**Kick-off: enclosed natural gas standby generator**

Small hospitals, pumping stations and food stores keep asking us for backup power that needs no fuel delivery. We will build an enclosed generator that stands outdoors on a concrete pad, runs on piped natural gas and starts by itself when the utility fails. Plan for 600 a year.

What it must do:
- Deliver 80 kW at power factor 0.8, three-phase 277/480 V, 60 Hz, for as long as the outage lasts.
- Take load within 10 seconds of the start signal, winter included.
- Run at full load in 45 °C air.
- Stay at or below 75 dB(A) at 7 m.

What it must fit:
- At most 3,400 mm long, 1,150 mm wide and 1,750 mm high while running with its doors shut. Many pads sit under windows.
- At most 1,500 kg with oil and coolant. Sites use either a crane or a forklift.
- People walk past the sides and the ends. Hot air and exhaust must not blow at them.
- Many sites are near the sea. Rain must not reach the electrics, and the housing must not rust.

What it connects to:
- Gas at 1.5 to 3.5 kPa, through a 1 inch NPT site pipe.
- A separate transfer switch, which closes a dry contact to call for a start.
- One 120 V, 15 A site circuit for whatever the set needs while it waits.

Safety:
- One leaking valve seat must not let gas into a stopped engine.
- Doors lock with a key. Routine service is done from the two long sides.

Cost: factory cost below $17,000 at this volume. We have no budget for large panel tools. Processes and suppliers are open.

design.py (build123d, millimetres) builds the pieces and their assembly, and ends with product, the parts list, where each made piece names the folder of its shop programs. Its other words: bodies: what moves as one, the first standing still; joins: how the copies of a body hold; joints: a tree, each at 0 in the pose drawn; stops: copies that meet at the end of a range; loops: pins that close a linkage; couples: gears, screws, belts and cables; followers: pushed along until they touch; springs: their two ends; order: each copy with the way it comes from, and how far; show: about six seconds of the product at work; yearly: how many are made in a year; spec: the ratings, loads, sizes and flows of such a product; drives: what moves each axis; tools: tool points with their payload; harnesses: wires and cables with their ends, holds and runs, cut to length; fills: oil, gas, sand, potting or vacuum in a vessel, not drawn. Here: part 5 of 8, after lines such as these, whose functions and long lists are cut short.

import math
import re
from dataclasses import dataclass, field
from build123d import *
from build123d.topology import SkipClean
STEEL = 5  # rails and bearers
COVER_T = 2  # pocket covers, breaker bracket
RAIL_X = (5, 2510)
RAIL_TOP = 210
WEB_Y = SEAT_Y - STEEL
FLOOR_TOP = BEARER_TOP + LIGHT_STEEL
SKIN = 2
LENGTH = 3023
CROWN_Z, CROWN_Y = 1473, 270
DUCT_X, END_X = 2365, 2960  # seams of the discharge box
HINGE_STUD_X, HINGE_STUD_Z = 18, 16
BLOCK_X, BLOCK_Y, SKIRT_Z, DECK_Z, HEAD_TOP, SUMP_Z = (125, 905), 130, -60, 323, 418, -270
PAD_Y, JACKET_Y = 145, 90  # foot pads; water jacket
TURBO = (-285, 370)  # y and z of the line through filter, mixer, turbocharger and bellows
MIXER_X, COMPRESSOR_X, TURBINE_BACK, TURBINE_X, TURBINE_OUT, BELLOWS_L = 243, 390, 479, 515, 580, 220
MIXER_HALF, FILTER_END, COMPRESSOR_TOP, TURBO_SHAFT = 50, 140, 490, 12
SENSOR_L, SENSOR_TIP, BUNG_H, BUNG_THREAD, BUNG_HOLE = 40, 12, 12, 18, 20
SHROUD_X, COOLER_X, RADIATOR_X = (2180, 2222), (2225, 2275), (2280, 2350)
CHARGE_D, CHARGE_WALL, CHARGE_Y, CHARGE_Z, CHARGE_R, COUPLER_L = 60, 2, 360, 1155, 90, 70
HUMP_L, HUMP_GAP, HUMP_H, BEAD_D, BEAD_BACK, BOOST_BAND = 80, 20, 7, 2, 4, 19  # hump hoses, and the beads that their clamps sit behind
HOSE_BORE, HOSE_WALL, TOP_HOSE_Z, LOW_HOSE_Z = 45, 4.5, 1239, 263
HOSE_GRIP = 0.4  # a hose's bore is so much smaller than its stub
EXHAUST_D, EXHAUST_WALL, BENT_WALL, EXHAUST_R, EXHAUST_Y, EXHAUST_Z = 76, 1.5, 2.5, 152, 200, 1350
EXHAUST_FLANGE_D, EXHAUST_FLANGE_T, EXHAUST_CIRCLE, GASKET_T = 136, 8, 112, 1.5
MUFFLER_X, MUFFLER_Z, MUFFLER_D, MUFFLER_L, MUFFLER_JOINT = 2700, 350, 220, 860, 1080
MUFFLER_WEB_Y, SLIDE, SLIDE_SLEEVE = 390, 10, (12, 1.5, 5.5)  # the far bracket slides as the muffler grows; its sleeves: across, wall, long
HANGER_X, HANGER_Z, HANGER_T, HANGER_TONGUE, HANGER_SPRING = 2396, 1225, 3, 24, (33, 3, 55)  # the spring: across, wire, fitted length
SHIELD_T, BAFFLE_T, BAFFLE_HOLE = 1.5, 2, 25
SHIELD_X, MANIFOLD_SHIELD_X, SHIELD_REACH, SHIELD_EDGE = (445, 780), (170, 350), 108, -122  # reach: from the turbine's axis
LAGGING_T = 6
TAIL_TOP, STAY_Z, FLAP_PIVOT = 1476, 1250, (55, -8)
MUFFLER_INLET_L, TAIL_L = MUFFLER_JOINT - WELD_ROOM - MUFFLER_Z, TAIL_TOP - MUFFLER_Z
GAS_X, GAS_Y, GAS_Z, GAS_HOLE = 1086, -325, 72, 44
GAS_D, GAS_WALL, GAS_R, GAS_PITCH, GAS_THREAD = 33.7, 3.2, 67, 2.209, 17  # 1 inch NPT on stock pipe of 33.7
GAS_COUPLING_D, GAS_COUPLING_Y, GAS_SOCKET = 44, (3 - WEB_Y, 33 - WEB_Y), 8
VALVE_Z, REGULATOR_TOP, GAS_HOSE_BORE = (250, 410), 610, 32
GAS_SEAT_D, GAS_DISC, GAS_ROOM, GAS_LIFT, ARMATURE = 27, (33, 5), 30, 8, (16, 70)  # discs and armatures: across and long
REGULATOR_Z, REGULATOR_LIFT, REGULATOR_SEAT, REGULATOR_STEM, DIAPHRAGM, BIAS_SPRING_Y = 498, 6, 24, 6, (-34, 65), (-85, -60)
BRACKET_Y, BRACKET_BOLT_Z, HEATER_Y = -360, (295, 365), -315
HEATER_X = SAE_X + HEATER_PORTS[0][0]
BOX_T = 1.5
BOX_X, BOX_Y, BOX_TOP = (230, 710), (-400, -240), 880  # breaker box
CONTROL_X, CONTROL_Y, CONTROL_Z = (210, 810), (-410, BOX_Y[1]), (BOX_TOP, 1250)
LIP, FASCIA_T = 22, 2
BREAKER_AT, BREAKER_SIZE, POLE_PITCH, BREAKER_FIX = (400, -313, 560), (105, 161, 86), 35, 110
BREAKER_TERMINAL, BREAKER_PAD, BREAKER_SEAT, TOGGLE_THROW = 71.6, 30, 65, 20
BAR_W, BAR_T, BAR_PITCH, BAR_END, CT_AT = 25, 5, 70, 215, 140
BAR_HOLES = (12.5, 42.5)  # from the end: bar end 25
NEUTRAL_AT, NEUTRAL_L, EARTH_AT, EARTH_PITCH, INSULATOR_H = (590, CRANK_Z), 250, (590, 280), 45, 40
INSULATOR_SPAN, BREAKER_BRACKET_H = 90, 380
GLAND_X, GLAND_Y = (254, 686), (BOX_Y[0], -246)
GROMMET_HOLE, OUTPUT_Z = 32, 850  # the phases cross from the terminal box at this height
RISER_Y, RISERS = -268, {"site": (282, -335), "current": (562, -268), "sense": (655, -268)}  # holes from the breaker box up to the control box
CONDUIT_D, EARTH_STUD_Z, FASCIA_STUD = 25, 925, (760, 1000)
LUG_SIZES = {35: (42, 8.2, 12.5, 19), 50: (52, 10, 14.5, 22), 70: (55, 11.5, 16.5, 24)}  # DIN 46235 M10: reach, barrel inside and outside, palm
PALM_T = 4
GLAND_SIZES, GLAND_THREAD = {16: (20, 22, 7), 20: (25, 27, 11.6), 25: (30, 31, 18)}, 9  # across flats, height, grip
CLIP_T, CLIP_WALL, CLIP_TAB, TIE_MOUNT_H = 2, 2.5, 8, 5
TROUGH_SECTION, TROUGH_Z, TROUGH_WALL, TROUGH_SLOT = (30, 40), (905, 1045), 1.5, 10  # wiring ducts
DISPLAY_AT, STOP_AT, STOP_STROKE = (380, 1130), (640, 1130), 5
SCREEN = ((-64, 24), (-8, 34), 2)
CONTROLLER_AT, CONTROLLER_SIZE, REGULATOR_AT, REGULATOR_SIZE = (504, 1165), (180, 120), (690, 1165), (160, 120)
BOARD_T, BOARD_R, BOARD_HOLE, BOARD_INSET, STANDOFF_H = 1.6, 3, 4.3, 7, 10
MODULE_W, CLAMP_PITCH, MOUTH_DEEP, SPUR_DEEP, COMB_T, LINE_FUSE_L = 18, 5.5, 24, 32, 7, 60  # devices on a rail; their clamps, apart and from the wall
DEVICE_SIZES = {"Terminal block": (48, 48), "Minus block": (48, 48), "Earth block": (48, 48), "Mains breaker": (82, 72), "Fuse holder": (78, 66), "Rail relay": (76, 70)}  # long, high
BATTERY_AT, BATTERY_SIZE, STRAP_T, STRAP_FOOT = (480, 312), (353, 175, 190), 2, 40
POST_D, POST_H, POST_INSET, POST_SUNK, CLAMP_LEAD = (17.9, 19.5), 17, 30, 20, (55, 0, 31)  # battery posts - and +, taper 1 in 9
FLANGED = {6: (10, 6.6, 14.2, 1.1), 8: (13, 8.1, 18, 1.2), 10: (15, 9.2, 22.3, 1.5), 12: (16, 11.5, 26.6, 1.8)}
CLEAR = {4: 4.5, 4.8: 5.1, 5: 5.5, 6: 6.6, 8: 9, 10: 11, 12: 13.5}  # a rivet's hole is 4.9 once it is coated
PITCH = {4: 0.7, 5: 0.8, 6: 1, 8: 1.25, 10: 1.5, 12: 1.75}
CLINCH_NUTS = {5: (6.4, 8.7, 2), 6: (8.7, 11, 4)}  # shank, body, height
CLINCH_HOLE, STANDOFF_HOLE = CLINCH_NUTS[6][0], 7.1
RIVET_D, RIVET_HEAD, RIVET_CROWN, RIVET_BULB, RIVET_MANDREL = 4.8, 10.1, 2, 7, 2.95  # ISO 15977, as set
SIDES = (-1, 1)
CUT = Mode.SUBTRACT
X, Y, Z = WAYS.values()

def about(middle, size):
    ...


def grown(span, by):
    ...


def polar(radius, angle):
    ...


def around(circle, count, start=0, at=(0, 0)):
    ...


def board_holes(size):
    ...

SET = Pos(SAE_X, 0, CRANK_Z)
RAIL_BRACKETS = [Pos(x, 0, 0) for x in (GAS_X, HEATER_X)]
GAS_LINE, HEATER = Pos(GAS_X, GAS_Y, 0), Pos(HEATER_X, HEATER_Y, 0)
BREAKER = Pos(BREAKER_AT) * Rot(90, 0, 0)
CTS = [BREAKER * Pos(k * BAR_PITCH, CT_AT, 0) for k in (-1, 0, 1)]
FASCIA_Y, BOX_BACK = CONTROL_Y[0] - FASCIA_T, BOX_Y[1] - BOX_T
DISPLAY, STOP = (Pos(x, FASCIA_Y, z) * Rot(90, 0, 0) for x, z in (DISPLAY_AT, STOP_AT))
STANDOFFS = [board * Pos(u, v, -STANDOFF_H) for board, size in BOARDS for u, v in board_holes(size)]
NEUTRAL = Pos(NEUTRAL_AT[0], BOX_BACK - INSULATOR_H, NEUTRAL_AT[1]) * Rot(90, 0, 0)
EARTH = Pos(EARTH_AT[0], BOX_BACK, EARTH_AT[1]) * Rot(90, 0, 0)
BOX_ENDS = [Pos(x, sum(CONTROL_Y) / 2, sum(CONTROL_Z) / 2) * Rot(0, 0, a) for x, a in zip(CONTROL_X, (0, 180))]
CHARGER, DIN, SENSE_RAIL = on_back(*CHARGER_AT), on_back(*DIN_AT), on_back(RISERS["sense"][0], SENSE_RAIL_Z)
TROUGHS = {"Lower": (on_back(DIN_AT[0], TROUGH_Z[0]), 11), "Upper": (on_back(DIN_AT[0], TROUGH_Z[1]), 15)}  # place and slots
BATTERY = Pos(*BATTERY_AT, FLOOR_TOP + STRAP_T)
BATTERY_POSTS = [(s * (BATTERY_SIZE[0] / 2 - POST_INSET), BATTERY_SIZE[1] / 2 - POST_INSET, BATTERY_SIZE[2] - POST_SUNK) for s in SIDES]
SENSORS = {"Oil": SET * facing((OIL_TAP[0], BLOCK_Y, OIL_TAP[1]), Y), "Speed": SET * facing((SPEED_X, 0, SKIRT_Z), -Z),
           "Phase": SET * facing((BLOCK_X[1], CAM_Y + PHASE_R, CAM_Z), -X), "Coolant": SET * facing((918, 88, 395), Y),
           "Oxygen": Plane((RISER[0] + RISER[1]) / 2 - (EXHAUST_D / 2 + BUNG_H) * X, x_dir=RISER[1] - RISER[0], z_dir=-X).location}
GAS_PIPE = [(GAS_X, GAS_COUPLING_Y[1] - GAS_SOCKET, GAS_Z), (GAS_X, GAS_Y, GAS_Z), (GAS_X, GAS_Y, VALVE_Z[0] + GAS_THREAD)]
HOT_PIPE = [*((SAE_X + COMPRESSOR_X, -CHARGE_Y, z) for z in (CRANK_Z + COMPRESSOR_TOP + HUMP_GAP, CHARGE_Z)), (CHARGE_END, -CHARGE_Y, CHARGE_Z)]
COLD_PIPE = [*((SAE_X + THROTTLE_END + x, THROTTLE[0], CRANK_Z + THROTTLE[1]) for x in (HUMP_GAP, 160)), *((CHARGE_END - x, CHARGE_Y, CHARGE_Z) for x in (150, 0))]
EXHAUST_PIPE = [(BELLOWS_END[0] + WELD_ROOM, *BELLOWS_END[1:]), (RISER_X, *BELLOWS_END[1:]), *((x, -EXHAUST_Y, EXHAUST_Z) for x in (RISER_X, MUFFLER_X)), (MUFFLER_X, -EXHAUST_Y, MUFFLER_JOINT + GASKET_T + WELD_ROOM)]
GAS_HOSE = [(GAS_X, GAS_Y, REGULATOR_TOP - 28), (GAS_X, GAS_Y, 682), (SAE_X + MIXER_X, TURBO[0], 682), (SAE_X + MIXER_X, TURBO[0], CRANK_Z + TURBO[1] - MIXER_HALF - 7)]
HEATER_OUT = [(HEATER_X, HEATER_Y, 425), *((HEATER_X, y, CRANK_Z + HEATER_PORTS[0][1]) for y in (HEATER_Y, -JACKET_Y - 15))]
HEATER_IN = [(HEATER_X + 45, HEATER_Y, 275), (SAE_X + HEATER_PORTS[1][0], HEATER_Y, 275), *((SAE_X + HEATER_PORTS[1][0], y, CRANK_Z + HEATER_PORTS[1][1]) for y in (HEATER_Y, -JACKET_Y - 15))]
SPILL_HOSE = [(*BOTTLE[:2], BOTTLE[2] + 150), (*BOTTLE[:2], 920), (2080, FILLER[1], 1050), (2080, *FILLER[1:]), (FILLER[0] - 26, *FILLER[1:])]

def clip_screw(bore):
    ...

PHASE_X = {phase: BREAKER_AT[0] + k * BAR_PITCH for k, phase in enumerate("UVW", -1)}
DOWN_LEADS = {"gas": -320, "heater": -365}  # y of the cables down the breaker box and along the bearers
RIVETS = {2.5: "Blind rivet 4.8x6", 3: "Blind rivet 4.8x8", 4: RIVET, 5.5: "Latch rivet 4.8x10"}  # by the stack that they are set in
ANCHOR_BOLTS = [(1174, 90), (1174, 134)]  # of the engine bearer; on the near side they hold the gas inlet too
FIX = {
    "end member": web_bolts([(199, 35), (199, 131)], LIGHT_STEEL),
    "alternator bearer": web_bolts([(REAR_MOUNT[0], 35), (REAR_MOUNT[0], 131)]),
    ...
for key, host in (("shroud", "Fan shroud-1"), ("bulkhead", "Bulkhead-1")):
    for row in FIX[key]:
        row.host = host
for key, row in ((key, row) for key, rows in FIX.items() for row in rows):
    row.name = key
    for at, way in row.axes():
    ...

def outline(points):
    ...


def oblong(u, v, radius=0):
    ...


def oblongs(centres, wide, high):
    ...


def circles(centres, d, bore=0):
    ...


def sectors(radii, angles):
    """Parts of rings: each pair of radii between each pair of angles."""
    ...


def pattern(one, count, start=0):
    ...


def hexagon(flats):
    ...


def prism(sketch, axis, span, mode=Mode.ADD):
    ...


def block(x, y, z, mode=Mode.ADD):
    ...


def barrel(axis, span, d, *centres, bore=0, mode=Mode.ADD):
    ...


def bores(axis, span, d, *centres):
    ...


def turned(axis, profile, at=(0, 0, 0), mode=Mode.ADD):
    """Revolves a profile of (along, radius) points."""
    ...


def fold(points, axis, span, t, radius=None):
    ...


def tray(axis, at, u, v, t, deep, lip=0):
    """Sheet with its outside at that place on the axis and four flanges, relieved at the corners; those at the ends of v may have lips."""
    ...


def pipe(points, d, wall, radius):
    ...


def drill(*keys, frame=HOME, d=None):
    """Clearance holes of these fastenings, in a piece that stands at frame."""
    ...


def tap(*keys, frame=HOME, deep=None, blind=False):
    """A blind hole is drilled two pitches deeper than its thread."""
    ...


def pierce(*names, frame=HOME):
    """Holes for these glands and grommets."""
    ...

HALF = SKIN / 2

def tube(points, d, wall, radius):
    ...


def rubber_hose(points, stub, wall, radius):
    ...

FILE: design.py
def make_spill_hose():
    return rubber_hose(SPILL_HOSE, 8, 3, 60)


def make_heater_feed_hose():
    return rubber_hose(HEATER_IN, 16, 4, 45)


def make_heater_return_hose():
    return rubber_hose(HEATER_OUT, 16, 4, 80)


def make_coolant_heater():
    inlet = (0, HEATER_IN[0][2])
    with BuildPart() as part:
        turned("z", [(245, 0), (245, 40, 6), (420, 40, 24), (420, 8), (452, 8), (452, 0)])
        block((-16, 16), (BRACKET_Y - HEATER_Y, 0), grown(BRACKET_BOLT_Z, 15))
        barrel("x", (0, 72), 16, inlet)
        bores("z", (262, 400), 50)
        barrel("z", (262, 385), 19)  # cartridge element
        bores("z", (400, 452), 11)
        bores("x", (0, 72), 11, inlet)
        tap("heater", frame=Pos(HEATER_X, HEATER_Y, 0))
    return part.part


def hose_clamp(d):
    with BuildPart() as part:
        barrel("z", (-6, 6), d + 1.6)
        barrel("y", (-7, 7), 8, (d / 2 + 4, 0))
        prism(hexagon(6).moved(Pos(d / 2 + 4, 0)), "y", (7, 12))
        bores("z", (-6, 6), d)
    return part.part


def make_charge_clamp():
    return hose_clamp(CHARGE_D + 10)


def make_boost_clamp():
    d, band = CHARGE_D + 10, about(0, BOOST_BAND)
    with BuildPart() as part:
        barrel("z", band, d + 1.6)
        barrel("z", band, 10, *[(d / 2 + 3, s * 12) for s in SIDES])
        barrel("y", (-12, 32), 6, (d / 2 + 4, 0))
        prism(hexagon(10).moved(Pos(d / 2 + 4, 0)), "y", (16, 24))
        bores("z", band, d)
    return part.part


def make_radiator_clamp():
    return hose_clamp(HOSE_BORE + 2 * HOSE_WALL)


def spring_clamp(d):
    with BuildPart() as part:
        barrel("z", (-6, 6), d + 1.6)
        prism(oblongs([(d / 2 + 3, s * 3) for s in SIDES], 10, 0.8), "z", (-4, 4))
        bores("z", (-6, 6), d)
    return part.part


def make_gas_clamp():
    return spring_clamp(GAS_HOSE_BORE + 10)


def make_heater_clamp():
    return spring_clamp(24)


def make_spill_clamp():
    return spring_clamp(14)


# ---- Gas and intake
def make_gas_inlet_pipe():
    return tube(GAS_PIPE, GAS_D, GAS_WALL, GAS_R)


def make_gas_coupling():
    """The site's pipe passes the rail's hole and screws into this: 1 inch NPT."""
    mouth, back = GAS_COUPLING_Y
    with BuildPart() as part:
        barrel("y", GAS_COUPLING_Y, GAS_COUPLING_D, bore=GAS_D - 2 * GAS_WALL)
        bores("y", (mouth, mouth + GAS_THREAD), GAS_D)
        bores("y", (back - GAS_SOCKET, back), GAS_D + 0.3)
    return part.part


def make_gas_anchor():
    """Takes the fitter's torque and the site pipe's loads into the skid."""
    (x, low), (_, high), sheet = *ANCHOR_BOLTS, (STEEL - WEB_Y, 2 * STEEL - WEB_Y)
    with BuildPart() as part:
        prism(outline([(GAS_X - 36, GAS_Z - 36, 20), (GAS_X + 36, GAS_Z - 36, 20), (x + 20, low - 20, 10), (x + 20, high + 16, 10), (x - 20, high + 16, 10), (GAS_X - 36, GAS_Z + 30, 20)]), "y", sheet)
        bores("y", sheet, GAS_COUPLING_D + 0.2, (GAS_X, GAS_Z))
        drill("gas anchor")
    return part.part


def make_gas_valve():
    """Two seats in series; the inlet's pressure helps each disc to shut."""
    (low, high), (first, second), r = grown(VALVE_Z, -GAS_THREAD), BRACKET_BOLT_Z, GAS_ROOM
    rooms = ([(-14, low), (r, low), (r, first + 22), (0, first + 22), (0, low + 7), (-14, low + 7)],
             [(-r, first - 17), (-5, first - 17), (-5, first + 26), (r, first + 26), (r, second + 18), (0, second + 18), (0, second - 22), (-r, second - 22)],
             [(-r, second - 18), (-5, second - 18), (-5, high - 7), (14, high - 7), (14, high), (-r, high)])
    seats = [(0, z) for z in BRACKET_BOLT_Z]
    with BuildPart() as part:
        prism(oblong((-35, 35), (BRACKET_Y - GAS_Y, 35), 8), "z", VALVE_Z)
        for z in BRACKET_BOLT_Z:  # the two solenoids
            turned("x", [(35, 0), (35, 16), (45, 16), (45, 27), (105, 27, 5), (105, 0)], (0, 0, z))
        block((-49, -35), (-11, 11), about(sum(VALVE_Z) / 2, 22))  # socket of both
        for port in zip(VALVE_Z, (low, high)):
            bores("z", port, GAS_D)
        for room in rooms:
            prism(outline(room), "y", about(0, 38), CUT)
        bores("x", (-5, 0), GAS_SEAT_D, *seats)
        bores("x", (r, ARMATURE[1] + GAS_LIFT), ARMATURE[0] + 0.1, *seats)
        tap("gas valve", frame=GAS_LINE)
    return part.part


def make_gas_plunger():
    """Rubber-faced disc, stem and armature."""
    (disc, t), (d, long) = GAS_DISC, ARMATURE
    with BuildPart() as part:
        turned("z", [(0, 0), (0, disc / 2), (t, disc / 2, 1), (t, 4), (GAS_ROOM - 2, 4), (GAS_ROOM - 2, d / 2), (long, d / 2, 1), (long, 0)])
    return part.part


def make_plunger_spring():  # 40 free
    with BuildPart() as part:
        barrel("z", (0, GAS_ROOM - GAS_DISC[1]), 22, bore=19.6)
    return part.part


def make_gas_regulator():
    low, middle, (sheet, rim), (top, floor) = VALVE_Z[1], REGULATOR_Z, DIAPHRAGM, BIAS_SPRING_Y
    guide = REGULATOR_STEM / 2 + 0.05
    with BuildPart() as part:
        barrel("z", (low - GAS_THREAD, low), GAS_D)
        prism(hexagon(48), "z", (low, REGULATOR_TOP - 32))
        barrel("z", (low, REGULATOR_TOP), GAS_HOSE_BORE)
        turned("y", [(0, 0), (0, 30), (-30, 68), (-30, 78), (-38, 78), (-38, 68), (-56, 50, 10), (-56, 16), (-95, 16), (-95, 0)], (0, 0, middle))  # diaphragm case and spring tower
        for s, port in zip(SIDES, (low - GAS_THREAD, REGULATOR_TOP)):  # inlet and outlet, with the seat in the wall between them
            bores("z", (port, middle + s * 36), 26)
            prism(outline([(-s * y, middle + s * z) for y, z in ((-13, 36), (20, 36), (20, -17), (2, -17), (2, 21))]), "x", about(0, 28), CUT)
        bores("y", (-2, 2), REGULATOR_SEAT, (0, middle))
        turned("y", [(-20, 0), (-20, guide), (-24, guide), (-24, rim - 10), (sheet + 2, rim), (sheet - 2, rim), (-52, rim - 18), (-52, 5), (floor, 5), (floor, 12), (top - 6, 12), (top - 6, 0)], (0, 0, middle), CUT)
        bores("y", (-24, -20), 3, (0, middle + 25))  # senses the outlet
        bores("y", (-95, top), 2, (0, middle))  # vent
    return part.part


def make_regulator_poppet():
    """With its stem, the diaphragm's plate and the spring's collar; the mixer's suction draws it off its seat."""
    (sheet, rim), top, r = DIAPHRAGM, BIAS_SPRING_Y[0], REGULATOR_STEM / 2
    plate = rim - 10
    with BuildPart() as part:
        turned("y", [(5, 0), (5, REGULATOR_SEAT / 2 + 1.5, 1), (2, REGULATOR_SEAT / 2 + 1.5), (2, r), (sheet + 1, r), (sheet + 1, plate), (sheet - 1, plate), (sheet - 1, r),
                     (top, r), (top, 10), (top - 3, 10), (top - 3, 0)])
    return part.part


def make_regulator_diaphragm():
    sheet, rim = DIAPHRAGM
    with BuildPart() as part:
        barrel("y", about(sheet, 0.6), 2 * rim, bore=2 * (rim - 10))
    return part.part


def make_regulator_spring():  # 32 free
    with BuildPart() as part:
        barrel("z", (0, BIAS_SPRING_Y[1] - BIAS_SPRING_Y[0]), 18, bore=16.4)
    return part.part


def make_gas_hose():
    return rubber_hose(GAS_HOSE, GAS_HOSE_BORE, 5, 68)


def make_rail_bracket():
    sole, web = RAIL_TOP + STEEL / 2, BRACKET_Y - STEEL / 2
    with BuildPart() as part:
        fold([(-WEB_Y + 5, sole), (web, sole), (web, BRACKET_BOLT_Z[1] + 18)], "x", (-38, 38), STEEL)
        drill("rail bracket", "gas valve", frame=RAIL_BRACKETS[0])
    return part.part


def make_gas_mixer():
    h, necks = MIXER_HALF, (FILTER_END - 29 - MIXER_X, 72)
    with BuildPart() as part:
        prism(oblong((-h, h), (-h, h), 8), "x", (-38, 38))
        barrel("x", necks, CHARGE_D)
        turned("z", [(h, 0), (h, 52), (h + 8, 52), (h + 26, 38, 8), (h + 26, 0)])  # air valve cover
        turned("z", [(h + 26, 0), (h + 26, 20), (h + 62, 20, 4), (h + 62, 0)])  # trim valve
        block((-9, 9), (0, 34), about(h + 46, 16))
        barrel("z", (-h - 36, 0), GAS_HOSE_BORE)
        bores("x", necks, CHARGE_D - 8)
        bores("z", (-h - 36, 0), 26)
        tap("mixer", frame=SET * Pos(MIXER_X, *TURBO))
    return part.part


def make_mixer_bracket():
    inner, outer = -JACKET_Y - STEEL / 2, TURBO[0] + MIXER_HALF + STEEL / 2
    with BuildPart() as part:
        fold([(inner, 170), (inner, 270), (outer, 270), (outer, TURBO[1] + MIXER_HALF)], "x", about(MIXER_X, 70), STEEL)
        drill("mixer", "mixer bracket", frame=SET)
    return part.part


def make_air_filter():
    neck, end = FILTER_END - 32, FILTER_END - 310
    with BuildPart() as part:
        prism(outline([polar(88 - 9 * (k % 2), 4.5 * k) for k in range(80)]), "x", (end + 15, neck - 15))  # pleats
        for span in ((end, end + 15), (neck - 15, neck)):
            barrel("x", span, 184)
        barrel("x", (neck, FILTER_END), CHARGE_D + 10)
        bores("x", (end + 15, neck - 15), 120)
        bores("x", (neck - 15, FILTER_END), CHARGE_D)
    return part.part


def make_charge_coupler():
    with BuildPart() as part:
        barrel("z", about(0, COUPLER_L), CHARGE_D + 10, bore=CHARGE_D - HOSE_GRIP)
    return part.part


def make_hump_hose():
    """The hump takes the engine's sway; it is drawn as it lies over the two beads."""
    bead, gap = HUMP_GAP / 2 + BEAD_BACK, HUMP_GAP / 2
    inner, outer = (CHARGE_D - HOSE_GRIP) / 2, CHARGE_D / 2 + 5
    inside = [(HUMP_L / 2, inner), (bead + 3, inner), (bead + 1, inner + BEAD_D), (bead - 1, inner + BEAD_D), (bead - 3, inner), (gap - 3, inner), (3, inner + HUMP_H, 4)]
    outside = [(HUMP_L / 2, outer), (bead + 4, outer), (bead + 1, outer + 1), (gap + 1, outer + 1), (6, outer + HUMP_H, 8)]
    with BuildPart() as part:
        turned("z", [*inside, *((-z, *rest) for z, *rest in inside[::-1] + outside), *outside[::-1]])
    return part.part


def make_hose_bead():
    with BuildPart() as part:
        Torus((CHARGE_D + BEAD_D) / 2, BEAD_D / 2)
    return part.part


def make_hot_charge_pipe():
    return tube(HOT_PIPE, CHARGE_D, CHARGE_WALL, CHARGE_R)


def make_cold_charge_pipe():
    return tube(COLD_PIPE, CHARGE_D, CHARGE_WALL, CHARGE_R)


# ---- Exhaust
def make_heat_shield():
    """Bolted to the manifold, and to the top and the side of the turbine housing."""
    half = SHIELD_T / 2
    sole, top, side = HEAD_TOP + half, TURBO[1] + SHIELD_REACH + half, TURBO[0] - SHIELD_REACH - half
    with BuildPart() as part:
        fold([(SHIELD_EDGE, sole), (-165, sole), (-190, top), (side + 45, top), (side, top - 45), (side, TURBO[1] - 100)], "x", SHIELD_X, SHIELD_T)
        drill("heat shield", "turbine shield", frame=SET)
    return part.part


def make_manifold_shield():
    """Stands between the manifold's end and the air filter, the mixer and their hose."""
    (back, front), sole, side, low = MANIFOLD_SHIELD_X, HEAD_TOP + SHIELD_T / 2, -200, TURBO[1] - 60
    with BuildPart() as part:
        fold([(SHIELD_EDGE, sole), (side, sole), (side, low)], "x", (back + 3, front), SHIELD_T)
        fold([(back + 20, sole), (back, sole), (back, low)], "y", (side + 3, SHIELD_EDGE), SHIELD_T)
        drill("manifold shield", frame=SET)
    return part.part


def make_exhaust_bellows():
    t, r, rim = EXHAUST_FLANGE_T, EXHAUST_D / 2, EXHAUST_FLANGE_D / 2
    folds = [point for x in range(22, BELLOWS_L - 22, 10) for point in ((x, r), (x, r + 7, 2.5), (x + 6, r + 7, 2.5), (x + 6, r))]
    with BuildPart() as part:
        turned("x", [(0, r - EXHAUST_WALL), (0, rim), (t, rim), (t, r), *folds, (BELLOWS_L - t, r), (BELLOWS_L - t, rim), (BELLOWS_L, rim), (BELLOWS_L, r - EXHAUST_WALL)])
        bores("x", (0, BELLOWS_L), CLEAR[8], *around(EXHAUST_CIRCLE, 4, 45))
    return part.part


def make_exhaust_flange():
    with BuildPart() as part:
        barrel("z", (0, EXHAUST_FLANGE_T), EXHAUST_FLANGE_D, bore=EXHAUST_D + 0.2)
        bores("z", (0, EXHAUST_FLANGE_T), CLEAR[8], *around(EXHAUST_CIRCLE, 4, 45))
    return part.part


def make_exhaust_gasket():
    with BuildPart() as part:
        barrel("z", (0, GASKET_T), EXHAUST_FLANGE_D, bore=EXHAUST_D)
        bores("z", (0, GASKET_T), CLEAR[8], *around(EXHAUST_CIRCLE, 4, 45))
    return part.part


def make_exhaust_pipe():
    with BuildPart() as part:
        pipe(EXHAUST_PIPE, EXHAUST_D, BENT_WALL, EXHAUST_R)
        bores(Plane(SENSORS["Oxygen"]), (-BUNG_H - EXHAUST_D / 2, 0), BUNG_HOLE)
    return part.part


def make_exhaust_lagging():
    """From the bellows to the bulkhead."""
    way = [Vector(EXHAUST_PIPE[0]) + 12 * X, *EXHAUST_PIPE[1:3], (RADIATOR_X[1] + 10, *EXHAUST_PIPE[2][1:])]
    with BuildPart() as part:
        pipe(way, EXHAUST_D + 2 * LAGGING_T, LAGGING_T, EXHAUST_R)
        bores(Plane(SENSORS["Oxygen"]), (-BUNG_H - EXHAUST_D / 2, 0), BUNG_HOLE + 12)
    return part.part


def make_hanger_bracket():
    wall, shelf = DUCT_X + SKIN + HALF, HANGER_Z - HALF
    with BuildPart() as part:
        fold([(wall, HANGER_Z + 55), (wall, shelf), (HANGER_X + 24, shelf)], "y", about(-EXHAUST_Y, 240), SKIN)
        block(about(HANGER_X, HANGER_T + SLIDE), about(-EXHAUST_Y, HANGER_TONGUE + 3), about(shelf, SKIN), CUT)
        drill("hanger")
    return part.part


def make_hanger_shoe():
    """Welded under the exhaust pipe. It stands on the spring, and its tongue is guided in the bracket's slot."""
    seat, half = HANGER_Z + HANGER_SPRING[2], HANGER_TONGUE / 2
    edge = [(half - 3, HANGER_Z - 32), (half, HANGER_Z - 24), (half, seat), (2 * half, seat), (2 * half, EXHAUST_Z)]
    with BuildPart() as part:
        prism(outline(edge + [(-y, z) for y, z in edge[::-1]]), "x", about(0, HANGER_T))
        bores("x", about(0, HANGER_T), EXHAUST_D, (0, EXHAUST_Z))
    return part.part


def make_hanger_spring():  # 105 free: it carries the pipe with 165 N cold, and with 130 N when that has risen by 10
    d, wire, long = HANGER_SPRING
    with BuildPart() as part:
        barrel("z", (0, long), d, bore=d - 2 * wire)
    return part.part


def make_sensor_bung():
    with BuildPart() as part:
        barrel("z", (-BUNG_H - 6, 0), 26, bore=BUNG_THREAD)
        bores("x", (-20, 20), EXHAUST_D, (0, -BUNG_H - EXHAUST_D / 2))
    return part.part


def make_oxygen_sensor():
    with BuildPart() as part:
        turned("z", [(-30, 0), (-30, 6, 2), (-9, 6), (-9, BUNG_THREAD / 2), (0, BUNG_THREAD / 2), (0, 8), (SENSOR_L, 8, 3), (SENSOR_L, 0)])
        prism(hexagon(22), "z", (0, 8))
    return part.part


def make_exhaust_closure():
    sheet = (DUCT_X + SKIN, DUCT_X + 2 * SKIN)
    with BuildPart() as part:
        prism(oblong(about(-EXHAUST_Y, 164), (EXHAUST_Z, CROWN_Z - 7), 3), "x", sheet)
        bores("x", sheet, 100, (-EXHAUST_Y, EXHAUST_Z))
        drill("exhaust closure")
    return part.part


def make_muffler_shell():
    reach = EXHAUST_D / 2 + 0.2
    rim = math.sqrt((MUFFLER_D / 2 - EXHAUST_WALL) ** 2 - reach ** 2)
    with BuildPart() as part:
        barrel("y", about(0, MUFFLER_L), MUFFLER_D, bore=MUFFLER_D - 2 * EXHAUST_WALL)
        for s in SIDES:
            for z in (MUFFLER_D / 2 - 15, MUFFLER_D / 2 + 2):
                with BuildSketch(Plane((0, s * EXHAUST_Y, z), x_dir=X)):
                    Ellipse(reach * z / rim, reach - 0.1)
            loft(ruled=True, mode=CUT)
        bores("z", (-MUFFLER_D, 0), 5)
        prism(sectors([(MUFFLER_D / 4, MUFFLER_D)], [about(0, 0.1)]), "y", about(0, MUFFLER_L), CUT)
    return part.part


def make_muffler_end():
    with BuildPart() as part:
        barrel("y", about(0, BAFFLE_T), MUFFLER_D - 2 * EXHAUST_WALL)
    return part.part


def make_muffler_baffle():
    with BuildPart() as part:
        barrel("y", about(0, BAFFLE_T), MUFFLER_D - 2 * EXHAUST_WALL)
        bores("y", about(0, BAFFLE_T), BAFFLE_HOLE, (0, 0), *around(80, 6), *around(160, 12))
    return part.part


def upright_tube(length):
    with BuildPart() as part:
        barrel("z", (0, length), EXHAUST_D, bore=EXHAUST_D - 2 * EXHAUST_WALL)
    return part.part


def make_muffler_inlet():
    return upright_tube(MUFFLER_INLET_L)


def make_tail_pipe():
    return upright_tube(TAIL_L)


def muffler_bracket(side):
    web, sole, span = side * MUFFLER_WEB_Y, RAIL_TOP + STEEL / 2, (2385, RAIL_X[1] - 5)
    with BuildPart() as part:
        fold([(web, RAIL_TOP + 40), (web, sole), (side * (WEB_Y - 3), sole)], "x", span, STEEL)
        prism(outline([(span[0], RAIL_TOP + 12), (MUFFLER_X + 110, RAIL_TOP + 12, 20), (MUFFLER_X + 110, MUFFLER_Z - 55), (MUFFLER_X, MUFFLER_Z - 55), (MUFFLER_X, MUFFLER_Z - 20),
                       (span[1], MUFFLER_Z - 20), (span[0], RAIL_TOP + 40)]), "y", about(web, STEEL))
        bores("y", about(web, STEEL), MUFFLER_D, (MUFFLER_X, MUFFLER_Z))
        drill("muffler")
        for x, y, _ in FIX["muffler slide"][0].spots:
            with BuildSketch(Plane((x, y + 1 - SLIDE / 2, RAIL_TOP))):
                SlotCenterToCenter(SLIDE, SLIDE_SLEEVE[0] + 0.5, 90)
            extrude(amount=STEEL, mode=CUT)
    return part.part


def make_near_muffler_bracket():
    return muffler_bracket(-1)


def make_far_muffler_bracket():
    return muffler_bracket(1)


def make_slide_sleeve():
    d, wall, long = SLIDE_SLEEVE
    with BuildPart() as part:
        barrel("z", (0, long), d, bore=d - 2 * wall)
    return part.part


def make_tail_stay():
    """A flat strip, which gives as the tail pipe warms and grows."""
    wall = LENGTH - SKIN - HALF
    with BuildPart() as part:
        fold([(MUFFLER_X - 55, STAY_Z), (wall, STAY_Z), (wall, STAY_Z - 38)], "y", about(EXHAUST_Y, 110), SKIN)
        bores("z", about(STAY_Z, SKIN), EXHAUST_D + 0.2, (MUFFLER_X, EXHAUST_Y))
        drill("tail stay")
    return part.part


def make_rain_cap_collar():
    x, z = FLAP_PIVOT
    with BuildPart() as part:
        barrel("z", (-38, -18), EXHAUST_D + 4)
        block((EXHAUST_D / 2, x + 6), (-7, 7), (-38, -26))
        for s in SIDES:
            block(about(x, 12), about(s * 5, 4), (-30, z + 6))
        barrel("y", (-7, 7), 5, FLAP_PIVOT)
        bores("z", (-38, -18), EXHAUST_D)
    return part.part


def make_rain_cap_flap():
    x, z = FLAP_PIVOT
    with BuildPart() as part:
        barrel("z", (0, 1.5), EXHAUST_D + 8)
        prism(outline([(20, 0), (x - 10, 0), (x - 6, z - 6), (x + 50, z - 6), (x + 50, 3), (20, 3)]), "y", (-2.8, 2.8))  # arm and counterweight
        bores("y", (-3, 3), 5.2, FLAP_PIVOT)
    return part.part


# ---- Electrics
BOX_HALF = BOX_T / 2


def make_breaker_box():
    (left, right), (front, back), (low, high) = (grown(span, -BOX_HALF) for span in (BOX_X, BOX_Y, (FLOOR_TOP, BOX_TOP)))
    with BuildPart() as part:
        fold([(BOX_X[0] + LIP, front), (left, front), (left, back), (right, back), (right, front), (BOX_X[1] - LIP, front)], "z", (low + 3, high - 3), BOX_T)
        for x, s in ((left, 1), (right, -1)):
            fold([(x - s * 28, low), (x, low), (x, high), (x + s * 28, high)], "y", (front + 20, back - 3), BOX_T)
        pierce(*(f"{phase} gland" for phase in PHASE_X), "neutral grommet", "earth grommet")
        drill("breaker box", "breaker bracket", "insulator", "earth", "sense rail", "box clips")
        drill("breaker cover", "control box", d=CLINCH_HOLE)
    return part.part


def make_breaker_cover():
    with BuildPart() as part:
        left, right = grown(BOX_X, 2)
        fold([(left, BOX_Y[0] + 14), (left, BOX_Y[0] - BOX_HALF), (right, BOX_Y[0] - BOX_HALF), (right, BOX_Y[0] + 14)], "z", (RAIL_TOP + 4, BOX_TOP - 2), BOX_T)
        prism(oblong(about(BREAKER_AT[0], 80), about(BREAKER_AT[2], 60), 3), "y", (BOX_Y[0] - BOX_T, BOX_Y[0]), CUT)
        drill("breaker cover")
    return part.part


def make_gland_plate():
    sheet, y = (FLOOR_TOP, FLOOR_TOP + SKIN), sum(GLAND_Y) / 2
    with BuildPart() as part:
        fold([(GLAND_Y[0] + HALF, RAIL_TOP + 14), (GLAND_Y[0] + HALF, FLOOR_TOP + HALF), (GLAND_Y[1], FLOOR_TOP + HALF)], "x", GLAND_X, SKIN)  # its lip closes the box under the cover
        bores("z", sheet, 63.4, (BREAKER_AT[0], y))  # gland hole M63
        bores("z", sheet, 25.4, (EARTH_AT[0], y), RISERS["site"])  # gland hole M25
        drill("gland plate")
    return part.part


def make_breaker_bracket():
    (left, right), face, foot = about(BREAKER_AT[0], 236), BREAKER_AT[1] + COVER_T / 2, BOX_BACK - COVER_T / 2
    with BuildPart() as part:
        fold([(left - 30, foot), (left, foot), (left, face), (right, face), (right, foot), (right + 30, foot)], "z", about(BREAKER_AT[2], BREAKER_BRACKET_H), COVER_T)
        drill("bar supports")
        drill("breaker bracket", d=CLINCH_HOLE)
        drill("breaker", d=CLINCH_NUTS[5][0])
        tap("transformer")
    return part.part


def make_breaker_case():
    wide, high, deep = BREAKER_SIZE
    with BuildPart() as part:
        prism(oblong(about(0, wide), about(0, high), 3), "z", (0, deep))
        prism(oblongs([(k * POLE_PITCH, s * high / 2) for k in (-1, 0, 1) for s in SIDES], 24.5, 40), "z", (BREAKER_PAD, deep), CUT)
        block((-9, 9), (-8 - TOGGLE_THROW / 2, 8 + TOGGLE_THROW / 2), (deep - 12, deep), CUT)
        bores("z", (BREAKER_SEAT, deep), 10, *[spot[:2] for spot in FIX["breaker"][0].spots])
        drill("breaker", frame=BREAKER)
        tap("bars", frame=BREAKER)
    return part.part


def make_breaker_toggle():
    with BuildPart() as part:
        block((-8.9, 8.9), about(TOGGLE_THROW / 2, 16), (BREAKER_SIZE[2] - 12, BREAKER_SIZE[2] + 22))
        fillet(part.faces().sort_by(Axis.Z)[-1].edges(), 3)
    return part.part


def phase_bar(k):
    """20 wide in the breaker's terminal, a standard bar end 25 at the other."""
    start, neck, bend = BREAKER_TERMINAL - 10, BREAKER_SIZE[1] / 2 + 6, CT_AT - 20
    pole, lane = about(k * POLE_PITCH, 20), about(k * BAR_PITCH, BAR_W)
    with BuildPart() as part:
        prism(outline([(pole[0], start), (pole[1], start), (pole[1], neck - 4), (lane[1], bend - 12), (lane[1], BAR_END), (lane[0], BAR_END), (lane[0], bend + 2), (pole[0], neck + 10)]), "z", about(0, BAR_T))
        bores("z", about(0, BAR_T), CLEAR[8], (k * POLE_PITCH, BREAKER_TERMINAL))
        bores("z", about(0, BAR_T), CLEAR[10], *[(k * BAR_PITCH, BAR_END - hole) for hole in BAR_HOLES])
    return part.part


def make_straight_bar():
    return phase_bar(0)


def make_cranked_bar():
    return phase_bar(1)

def make_neutral_bar():
    with BuildPart() as part:
        block(about(0, BAR_W), about(0, NEUTRAL_L), (0, BAR_T))
        bores("z", (0, BAR_T), CLEAR[10], *[(0, y) for hole in BAR_HOLES for y in about(0, NEUTRAL_L - 2 * hole)])
        drill("neutral", frame=NEUTRAL)
    return part.part


def make_earth_bar():
    with BuildPart() as part:
        block((-62, 62), about(0, BAR_W), (0, BAR_T))
        drill("earth", frame=EARTH)
    return part.part


def make_bar_insulator(high):
    with BuildPart() as part:
        barrel("z", (0, high), 0.8 * high)
        prism(outline(around(high, 8)), "z", about(high / 2, 0.4 * high))
        for span in inserts(high):
            bores("z", span, 8)
    return part.part


def inserts(high):
    """The two threads of an insulator."""
    deep = high / 5 + 6
    return [(0, deep), (high, high - deep)]


def make_current_transformer():
    with BuildPart() as part:
        prism(oblong((-30, 30), (0, 79), 3), "y", (-15, 15))
        for s in SIDES:
            block(about(s * 22, 12), (0, 28), (0, 3))
        block(about(0, 30.5), (-15, 15), about(BREAKER_PAD + BAR_T / 2, 10.5), CUT)
        prism(oblongs([(s * 5, 67) for s in SIDES], 4, 5), "y", (-15, -7), CUT)  # clamps of the secondary
        drill("transformer", frame=CTS[0])
    return part.part


def make_control_box():
    (front, back), (low, high) = grown(CONTROL_Y, -BOX_HALF), grown(CONTROL_Z, -BOX_HALF)
    with BuildPart() as part:
        fold([(front, CONTROL_Z[0] + LIP), (front, low), (back, low), (back, high), (front, high), (front, CONTROL_Z[1] - LIP)], "x", CONTROL_X, BOX_T)
        pierce(*(f"{name} grommet" for name in RISERS), *(f"{name} gland" for name in ("field", "trunk", *DOWN_LEADS)))
        bores("y", about(back, BOX_T), STANDOFF_HOLE, *[(at.position.X, at.position.Z) for at in STANDOFFS])
        drill("control box", "din rail", "ducts", "charger")
        drill("fascia", d=CLINCH_HOLE)
    return part.part


def make_control_box_end():
    with BuildPart() as part:
        tray("x", 0, *(about(0, b - a - 2 * BOX_T) for a, b in (CONTROL_Y, CONTROL_Z)), BOX_T, (15, 15))
        drill("box earths", frame=BOX_ENDS[0])
    return part.part


def make_fascia():
    sheet = (FASCIA_Y, CONTROL_Y[0])
    with BuildPart() as part:
        prism(oblong(CONTROL_X, CONTROL_Z, 4), "y", sheet)
        prism(oblong(about(DISPLAY_AT[0], 151), about(DISPLAY_AT[1], 91), 3), "y", sheet, CUT)
        bores("y", sheet, 22.3, STOP_AT)  # 22 mm hole
        drill("fascia", "display", "fascia earth")
    return part.part


def make_display_unit():
    with BuildPart() as part:
        prism(oblong((-90, 90), (-58, 58), 8), "z", (0, 3))
        prism(oblong((-75, 75), (-45, 45), 4), "z", (-32, 6))
        prism(oblong(*SCREEN), "z", (4, 6), CUT)
        prism(oblongs([(x, -28) for x in range(-55, 56, 22)], 16, 12), "z", (6, 7))  # keys
        barrel("z", (6, 7), 4, *[(40, z) for z in range(-6, 35, 10)])  # lamps
        block((-7.5, 7.5), (-4, 4), (-39, -32))  # socket
        drill("display", frame=DISPLAY)
    return part.part


def make_display_window():
    with BuildPart() as part:
        prism(oblong(*SCREEN), "z", (4, 5.5))
    return part.part


def make_stop_button_body():
    with BuildPart() as part:
        turned("z", [(-13, 0), (-13, 11), (0, 11), (0, 14.75), (11, 14.75, 1.2), (11, 9.1), (5.2, 9.1), (5.2, 0)])
    return part.part


def make_stop_button_head():
    with BuildPart() as part:
        turned("z", [(10.2, 0), (10.2, 9), (20, 9), (20, 20, 1.5), (39, 20, 9.5), (39, 0)])
    return part.part


def make_stop_button_nut():
    with BuildPart() as part:
        barrel("z", (-FASCIA_T - 6, -FASCIA_T), 29, bore=22)
        bores("z", (-FASCIA_T - 6, -FASCIA_T), 2.9, *around(29, 12))
    return part.part


def make_stop_button_contacts():
    with BuildPart() as part:
        prism(oblong(about(0, 29.5), about(0, 29.5), 2), "z", (-19, -13))
        prism(oblongs([(-5, 0), (5, 0)], 9.7, 38), "z", (-47, -19))
        prism(oblongs([(x, y) for x in (-5, 5) for y in (-19, 19)], 4.5, 12), "z", about(-39, 4.5), CUT)
    return part.part


def board(size):
    with BuildPart() as part:
        prism(oblong(about(0, size[0]), about(0, size[1]), BOARD_R), "z", (0, BOARD_T))
        bores("z", (0, BOARD_T), BOARD_HOLE, *board_holes(size))
    return part.part


def make_controller_board():
    return board(CONTROLLER_SIZE)


def make_regulator_board():
    return board(REGULATOR_SIZE)


def make_din_rail(long):  # DIN rail 35 x 7.5
    with BuildPart() as part:
        fold([(-17.5, 7), (-13, 7), (-13, 0.5), (13, 0.5), (13, 7), (17.5, 7)], "x", about(0, long), 1, 0.8)
        bores("z", (0, 1), CLEAR[RIVET_D], *[(x, 0) for x in about(0, long - 25)])
    return part.part


def make_rail_device(kind, upper=3, lower=3):
    """A housing with a DIN foot, and so many clamps above and below."""
    half, high = DEVICE_SIZES[kind][0] / 2, DEVICE_SIZES[kind][1]
    wide, hook = about(0, MODULE_W - 0.2), [(18.5, 4), (16.4, 6.3), (17.6, 6.3), (17.6, 7.5)]
    with BuildPart() as part:
        prism(outline([(-half, 4), (half, 4), (half, 0.7 * high), (half / 2, 0.7 * high), (half / 2, high), (-half / 2, high), (-half / 2, 0.7 * high), (-half, 0.7 * high)]), "x", wide)
        prism(outline(hook + [(-y, z) for y, z in hook[::-1]]), "x", wide, CUT)
        for s, count in zip(SIDES, (lower, upper)):
            lanes = [(k - (count - 1) / 2) * CLAMP_PITCH for k in range(count)]
            prism(oblongs([(x, s * half) for x in lanes], 4, 16), "z", about(MOUTH_DEEP, 5), CUT)
            bores("z", (0.7 * high - 3, 0.7 * high), 4, *[(x, s * (half - 5)) for x in lanes])
    return part.part


def make_mains_breaker():
    """Switches both poles of the site's supply; each has one outgoing clamp for the heater and one for the charger."""
    long, high = DEVICE_SIZES["Mains breaker"]
    with BuildPart() as part:
        add(make_rail_device("Mains breaker", 2, 2))
        prism(oblongs([(x, long / 2) for x in about(0, CLAMP_PITCH)], 4, 16), "z", about(SPUR_DEEP, 5), CUT)
        prism(outline([(-4, high), (6, high), (11, high + 8, 1.5), (7, high + 10, 1.5)]), "x", about(0, 12))  # its lever, drawn on
    return part.part


def make_site_conduit():
    """Takes the site's 120 V and start leads past the 480 V bars to the control box; its foot is a glued-on adaptor."""
    top = BOX_TOP + 7 - FLOOR_TOP - SKIN
    with BuildPart() as part:
        barrel("z", (-GLAND_THREAD, top), CONDUIT_D)
        barrel("z", (0, 28), CONDUIT_D + 5)
        prism(hexagon(CONDUIT_D + 6), "z", (0, 5))
        bores("z", (-GLAND_THREAD, top), CONDUIT_D - 4)
    return part.part


def make_fuse_comb():
    """Feeds five fuses from the clamp under its middle."""
    edge = -DEVICE_SIZES["Fuse holder"][0] / 2
    with BuildPart() as part:
        block(about(0, 5 * MODULE_W - 2), (edge - COMB_T, edge), about(MOUTH_DEEP, 14))
        prism(oblongs([(k * MODULE_W, MOUTH_DEEP) for k in range(-2, 3)], 4, 1.5), "y", (edge, edge + 8))
    return part.part


def lid_beads():
    wide, deep = TROUGH_SECTION
    return circles([(y, deep - 3) for y in about(0, wide)], 1.4)


def make_duct(slots):
    (wide, deep), long = TROUGH_SECTION, about(0, slots * MODULE_W)
    with BuildPart() as part:
        block(long, about(0, wide), (0, deep))
        block(long, about(0, wide - 2 * TROUGH_WALL), (TROUGH_WALL, deep), CUT)
        prism(oblongs([((k - slots // 2) * MODULE_W, 0) for k in range(slots)], TROUGH_SLOT, wide), "z", (8, deep), CUT)
        prism(lid_beads(), "x", long, CUT)
        drill("ducts", frame=TROUGHS["Lower"][0])
    return part.part


def make_duct_lid(slots):
    (wide, deep), long = TROUGH_SECTION, about(0, slots * MODULE_W)
    with BuildPart() as part:
        block(long, about(0, wide + 2 * TROUGH_WALL), (deep - 4, deep + TROUGH_WALL))
        block(long, about(0, wide), (0, deep), CUT)
        prism(lid_beads(), "x", long)
    return part.part


def make_battery_charger():
    with BuildPart() as part:
        prism(oblong((-76, 76), (-52, 52), 5), "z", (0, 3))
        prism(oblong((-60, 60), (-52, 52), 5), "z", (3, 50))
        prism(oblongs([(x, 0) for x in range(-55, 56, 11)], 3, 94), "z", (50, 60))
        drill("charger", frame=CHARGER)
    return part.part


def make_cable_clip(bore):
    """A steel band in a rubber cushion."""
    loop, screw = bore / 2 + CLIP_WALL, clip_screw(bore)
    with BuildPart() as part:
        barrel("y", about(0, 15), 2 * loop, (0, loop), bore=bore)
        prism(outline([(0, -6), (screw + 6, -6, 5), (screw + 6, 6, 5), (0, 6)]), "z", (0, CLIP_T))
        bores("z", (0, CLIP_T), CLEAR[6], (screw, 0))
    return part.part


def make_tie_mount():
    with BuildPart() as part:
        prism(oblong((-10, 10), (-10, 10), 2), "z", (0, 1.5))
        block((-4, 4), (-5, 5), (1.5, TIE_MOUNT_H))
        block((-4, 4), (-2.5, 2.5), (1.5, TIE_MOUNT_H - 1.5), CUT)
    return part.part


def make_cable_lug(section):
    reach, bore, outside, palm = LUG_SIZES[section]
    neck = 12
    with BuildPart() as part:
        barrel("x", (neck, reach), outside, (0, outside / 2))
        prism(outline([(neck, PALM_T), (neck + 9, outside + 1), (neck, outside + 1)]), "y", about(0, palm), CUT)
        prism(outline([(-neck, -palm / 2, 9), (neck, -palm / 2), (neck + 8, 0), (neck, palm / 2), (-neck, palm / 2, 9)]), "z", (0, PALM_T))
        bores("x", (reach - 1, reach), bore, (0, outside / 2))  # filled by its conductor
        bores("z", (0, PALM_T), 10.5)
    return part.part


def make_cable_gland(thread):
    flats, high, grip = GLAND_SIZES[thread]
    with BuildPart() as part:
        turned("z", [(-GLAND_THREAD, 0), (-GLAND_THREAD, thread / 2), (0, thread / 2), (0, flats / 2 - 0.5), (high, flats / 2 - 0.5, 4), (high, 0)])
        for span in ((0, 4), (high - 15, high - 5)):
            prism(hexagon(flats), "z", span)
        bores("z", (-GLAND_THREAD, high - 8), thread - 5)
        bores("z", (0, high), grip)
    return part.part


def make_gland_nut(thread):
    with BuildPart() as part:
        prism(hexagon(GLAND_SIZES[thread][0] + 1), "z", (-BOX_T - 6, -BOX_T))
        bores("z", (-BOX_T - 6, -BOX_T), thread)
    return part.part


def make_line_fuse():
    with BuildPart() as part:
        turned("y", [(-LINE_FUSE_L / 2, 0), (-LINE_FUSE_L / 2, 5), (-20, 9), (20, 9), (LINE_FUSE_L / 2, 5), (LINE_FUSE_L / 2, 0)], (0, 0, 9 + CLIP_WALL))
    return part.part


def battery_post(d, at=(0, 0, 0), mode=Mode.ADD):
    turned("z", [(0, 0), (0, d / 2), (POST_H, d / 2 - POST_H / 18), (POST_H, 0)], at, mode)


def make_post_clamp(d):
    """With its pinch bolt and a crimp barrel above the battery's lid."""
    (reach, _, rise), (_, bore, outside, _) = CLAMP_LEAD, LUG_SIZES[70]
    with BuildPart() as part:
        barrel("z", (1, POST_H), 30)
        prism(outline([(-27, 1), (24, 1, 6), (24, rise), (13, rise), (13, POST_H), (-27, POST_H)]), "y", (-7, 7))
        barrel("x", (13, reach), outside, (0, rise))
        block((-27, 0), (-1, 1), (1, POST_H), CUT)
        barrel("y", (-14, 14), 6, (-20, 9))
        for s in SIDES:
            prism(hexagon(10).moved(Pos(-20, 9)), "y", (s * 7, s * 12))
        battery_post(d, mode=CUT)
        bores("x", (reach - 1, reach), bore, (0, rise))
    return part.part


def make_grommet():
    r = GROMMET_HOLE / 2
    with BuildPart() as part:
        turned("z", [(-3, r - 4, 1), (-3, r + 4, 2), (0, r + 4), (0, r), (BOX_T, r), (BOX_T, r + 1.8), (BOX_T + 4, r - 1), (BOX_T + 4, r - 4, 1)])
    return part.part


def make_battery():
    long, wide, high = BATTERY_SIZE
    with BuildPart() as part:
        prism(oblong(about(0, long), about(0, wide), 8), "z", (0, high))
        fillet([*part.edges().group_by(Axis.Z)[0], *part.edges().group_by(Axis.Z)[-1]], 3)
        for (x, y, z), d in zip(BATTERY_POSTS, POST_D):
            block(about(x + math.copysign(5, x), 76), about(y + 5, 76), (z, high), CUT)
            battery_post(d, (x, y, z))
    return part.part


STRAP_END, TRAY_SIDE = ((size + 1 + STRAP_T) / 2 for size in BATTERY_SIZE[:2])


def make_battery_tray():
    with BuildPart() as part:
        fold([(-TRAY_SIDE, 22), (-TRAY_SIDE, -STRAP_T / 2), (TRAY_SIDE, -STRAP_T / 2), (TRAY_SIDE, 22)], "x", about(0, 2 * (STRAP_END + STRAP_FOOT)), STRAP_T)
        drill("battery", frame=BATTERY)
    return part.part


def make_battery_strap():
    half = [(STRAP_END + STRAP_FOOT, STRAP_T / 2), (STRAP_END, STRAP_T / 2), (STRAP_END, BATTERY_SIZE[2] + STRAP_T / 2)]
    with BuildPart() as part:
        fold(half + [(-x, z) for x, z in half[::-1]], "y", (-18, 18), STRAP_T)
        drill("battery", frame=BATTERY)
    return part.part


# ---- Fasteners
def flanged_hexagon(d, flats, high):
    _, _, flange, edge = FLANGED[d]
    prism(hexagon(flats), "z", (0, high))
    turned("z", [(0, 0), (0, flange / 2), (edge, flange / 2), (edge + 0.22 * (flange - flats), flats / 2 - 0.1), (0.6 * high, 0)])


def shank(d, length):
    turned("z", [(0, 0), (0, d / 2), (0.6 - length, d / 2), (-length, d / 2 - 0.6), (-length, 0)])


def make_flange_bolt(d, length):
    with BuildPart() as part:
        flanged_hexagon(d, *FLANGED[d][:2])
        shank(d, length)
    return part.part


def make_flange_nut(d):
    with BuildPart() as part:
        flanged_hexagon(d, 18 if d == 12 else FLANGED[d][0], d)
        bores("z", (0, d), d)
    return part.part


def make_pan_screw(d, length):
    head, high = 2 * d, 3.1
    with BuildPart() as part:
        turned("z", [(0, 0), (0, head / 2), (high, head / 2, 0.55 * high), (high, 0)])
        shank(d, length)
        prism(pattern(oblong((0, d / 2), about(0, 0.9)), 4), "z", (high - 1.8, high), CUT)
    return part.part


def make_cap_screw(d, length):
    head, socket = {5: (8.5, 4), 6: (10, 5), 10: (16, 8)}[d]
    with BuildPart() as part:
        turned("z", [(0, 0), (0, head / 2), (d, head / 2, d / 10), (d, 0)])
        shank(d, length)
        prism(hexagon(socket), "z", (d / 2, d), CUT)
    return part.part


def make_nut(d):
    flats, high = {4: (7, 3.2), 10: (16, 8.4)}[d]
    with BuildPart() as part:
        prism(hexagon(flats), "z", (0, high))
        bores("z", (0, high), d)
    return part.part


def make_clinch_nut(d):
    shank, body, high = CLINCH_NUTS[d]
    with BuildPart() as part:
        turned("z", [(-0.9, d / 2), (-0.9, shank / 2), (0, shank / 2), (0, body / 2), (high, body / 2), (high, d / 2)])
    return part.part


def make_blind_rivet(grip):
    """As set, with the broken end of its mandrel in it."""
    r, head, tail = RIVET_D / 2, RIVET_HEAD / 2, -grip - RIVET_D
    with BuildPart() as part:
        turned("z", [(0.6, 0), (0.6, RIVET_MANDREL / 2), (RIVET_CROWN, RIVET_MANDREL / 2), (RIVET_CROWN, 3, 4), (0.7, head), (0, head), (0, r),
                     (-grip, r), (-grip, RIVET_BULB / 2, 0.6), (tail + 2, RIVET_BULB / 2, 3), (tail - 2, r - 0.2, 1.2), (tail - 2, 0)])
    return part.part


def make_spacer_sleeve(length):
    with BuildPart() as part:
        barrel("z", (0, length), 14, bore=CLEAR[6])
    return part.part


def make_board_standoff():
    with BuildPart() as part:
        barrel("z", (0, STANDOFF_H), STANDOFF_HOLE, bore=4)
    return part.part


# ---- Materials and bought units
def made(material, finish):
    return {"material": material, "finish": finish}


def bought(name, material, finish, grams, tapped=()):
    return {"bought": name, "material": material, "finish": finish, "grams": grams, **({"threads": tapped} if tapped else {})}


def hose(name, material, grams, finish="black rubber"):
    return {**bought(name, material, finish, grams), "flexible": True}


def hose_clip(d, grams, kind="worm-drive"):
    return {**bought(f"{kind} hose clip {d} x 12", "stainless steel 304", "stainless steel", grams), "flexible": True}  # band 0.8


def stud(d, start, end, pitch=None):
    return {"male": True, "d": d, "pitch": pitch or PITCH[d], "from": start, "to": end}


def nut_thread(d, span, pitch=None):
    return {**stud(d, *((0, 0, z) for z in span), pitch), "male": False}


def gas_thread(male, start, way):
    return {**stud(GAS_D, start, Vector(start) + way * GAS_THREAD, GAS_PITCH), "male": male}


def hinge_studs(side):
    return [stud(6, *((side * HINGE_STUD_X, y, s * HINGE_STUD_Z) for y in (0, 11))) for s in SIDES]


def fastener(name):
    kind, size = name.rsplit(" ", 1)
    d, *length = (float(n) for n in re.findall(r"[\d.]+", size))
    if kind == "Exhaust bolt":  # good for 650 C, and grows as the stainless flanges do
        return {**fastener(f"Flange bolt {size}"), "bought": f"heat-resisting hex flange bolt M{d:g} x {length[0]:g}, A286 (1.4980), DIN 6921", **HEAT_RESISTING}
    if kind == "Exhaust nut":
        return {**fastener(f"Flange nut {size}"), "bought": f"heat-resisting all-metal flange lock nut {size}, A286 (1.4980), DIN 6927", **HEAT_RESISTING}
    if kind.endswith("bolt"):
        finish = "black paint" if kind == "Black bolt" else "zinc steel"
        return bought(f"hex flange bolt M{d:g} x {length[0]:g}, class 8.8, {finish.split()[0]} plated, DIN 6921", "steel, class 8.8", finish,
                      round(0.0062 * d * d * (length[0] + 3.4 * d), 1), [stud(d, (0, 0, 0), (0, 0, -length[0]))])
    if kind == "Flange nut":
        return bought(f"serrated flange nut {size}, class 8, zinc plated, DIN 6923", "steel, class 8", "zinc steel", round(0.014 * d ** 3, 1), [nut_thread(d, (0, d))])
    if kind.endswith("rivet"):
        stack = next(grip for grip, rivet in RIVETS.items() if rivet == name)
        return {**bought(f"blind rivet ISO 15977 {d:g} x {length[0]:g}, dome head, set in a stack of {stack:g}", "aluminium AlMg3.5", "aluminium", 1.2), "set": True}
    return {"bought": {"Pan screw": "ISO7045 ", "Cap screw": "ISO4762 ", "Nut": "ISO4032 ", "Clinch nut": "CLINCH "}[kind] + size}


PANEL, BAFFLE = made("aluminium 5052-H32", "#d9d9cd paint"), made("aluminium 5052-H32", "#2b2e30 paint")
BLACK, SHEET, IRON = (made(material, "#0d1218 paint") for material in ("mild steel S235", "steel DC01", "cast iron"))
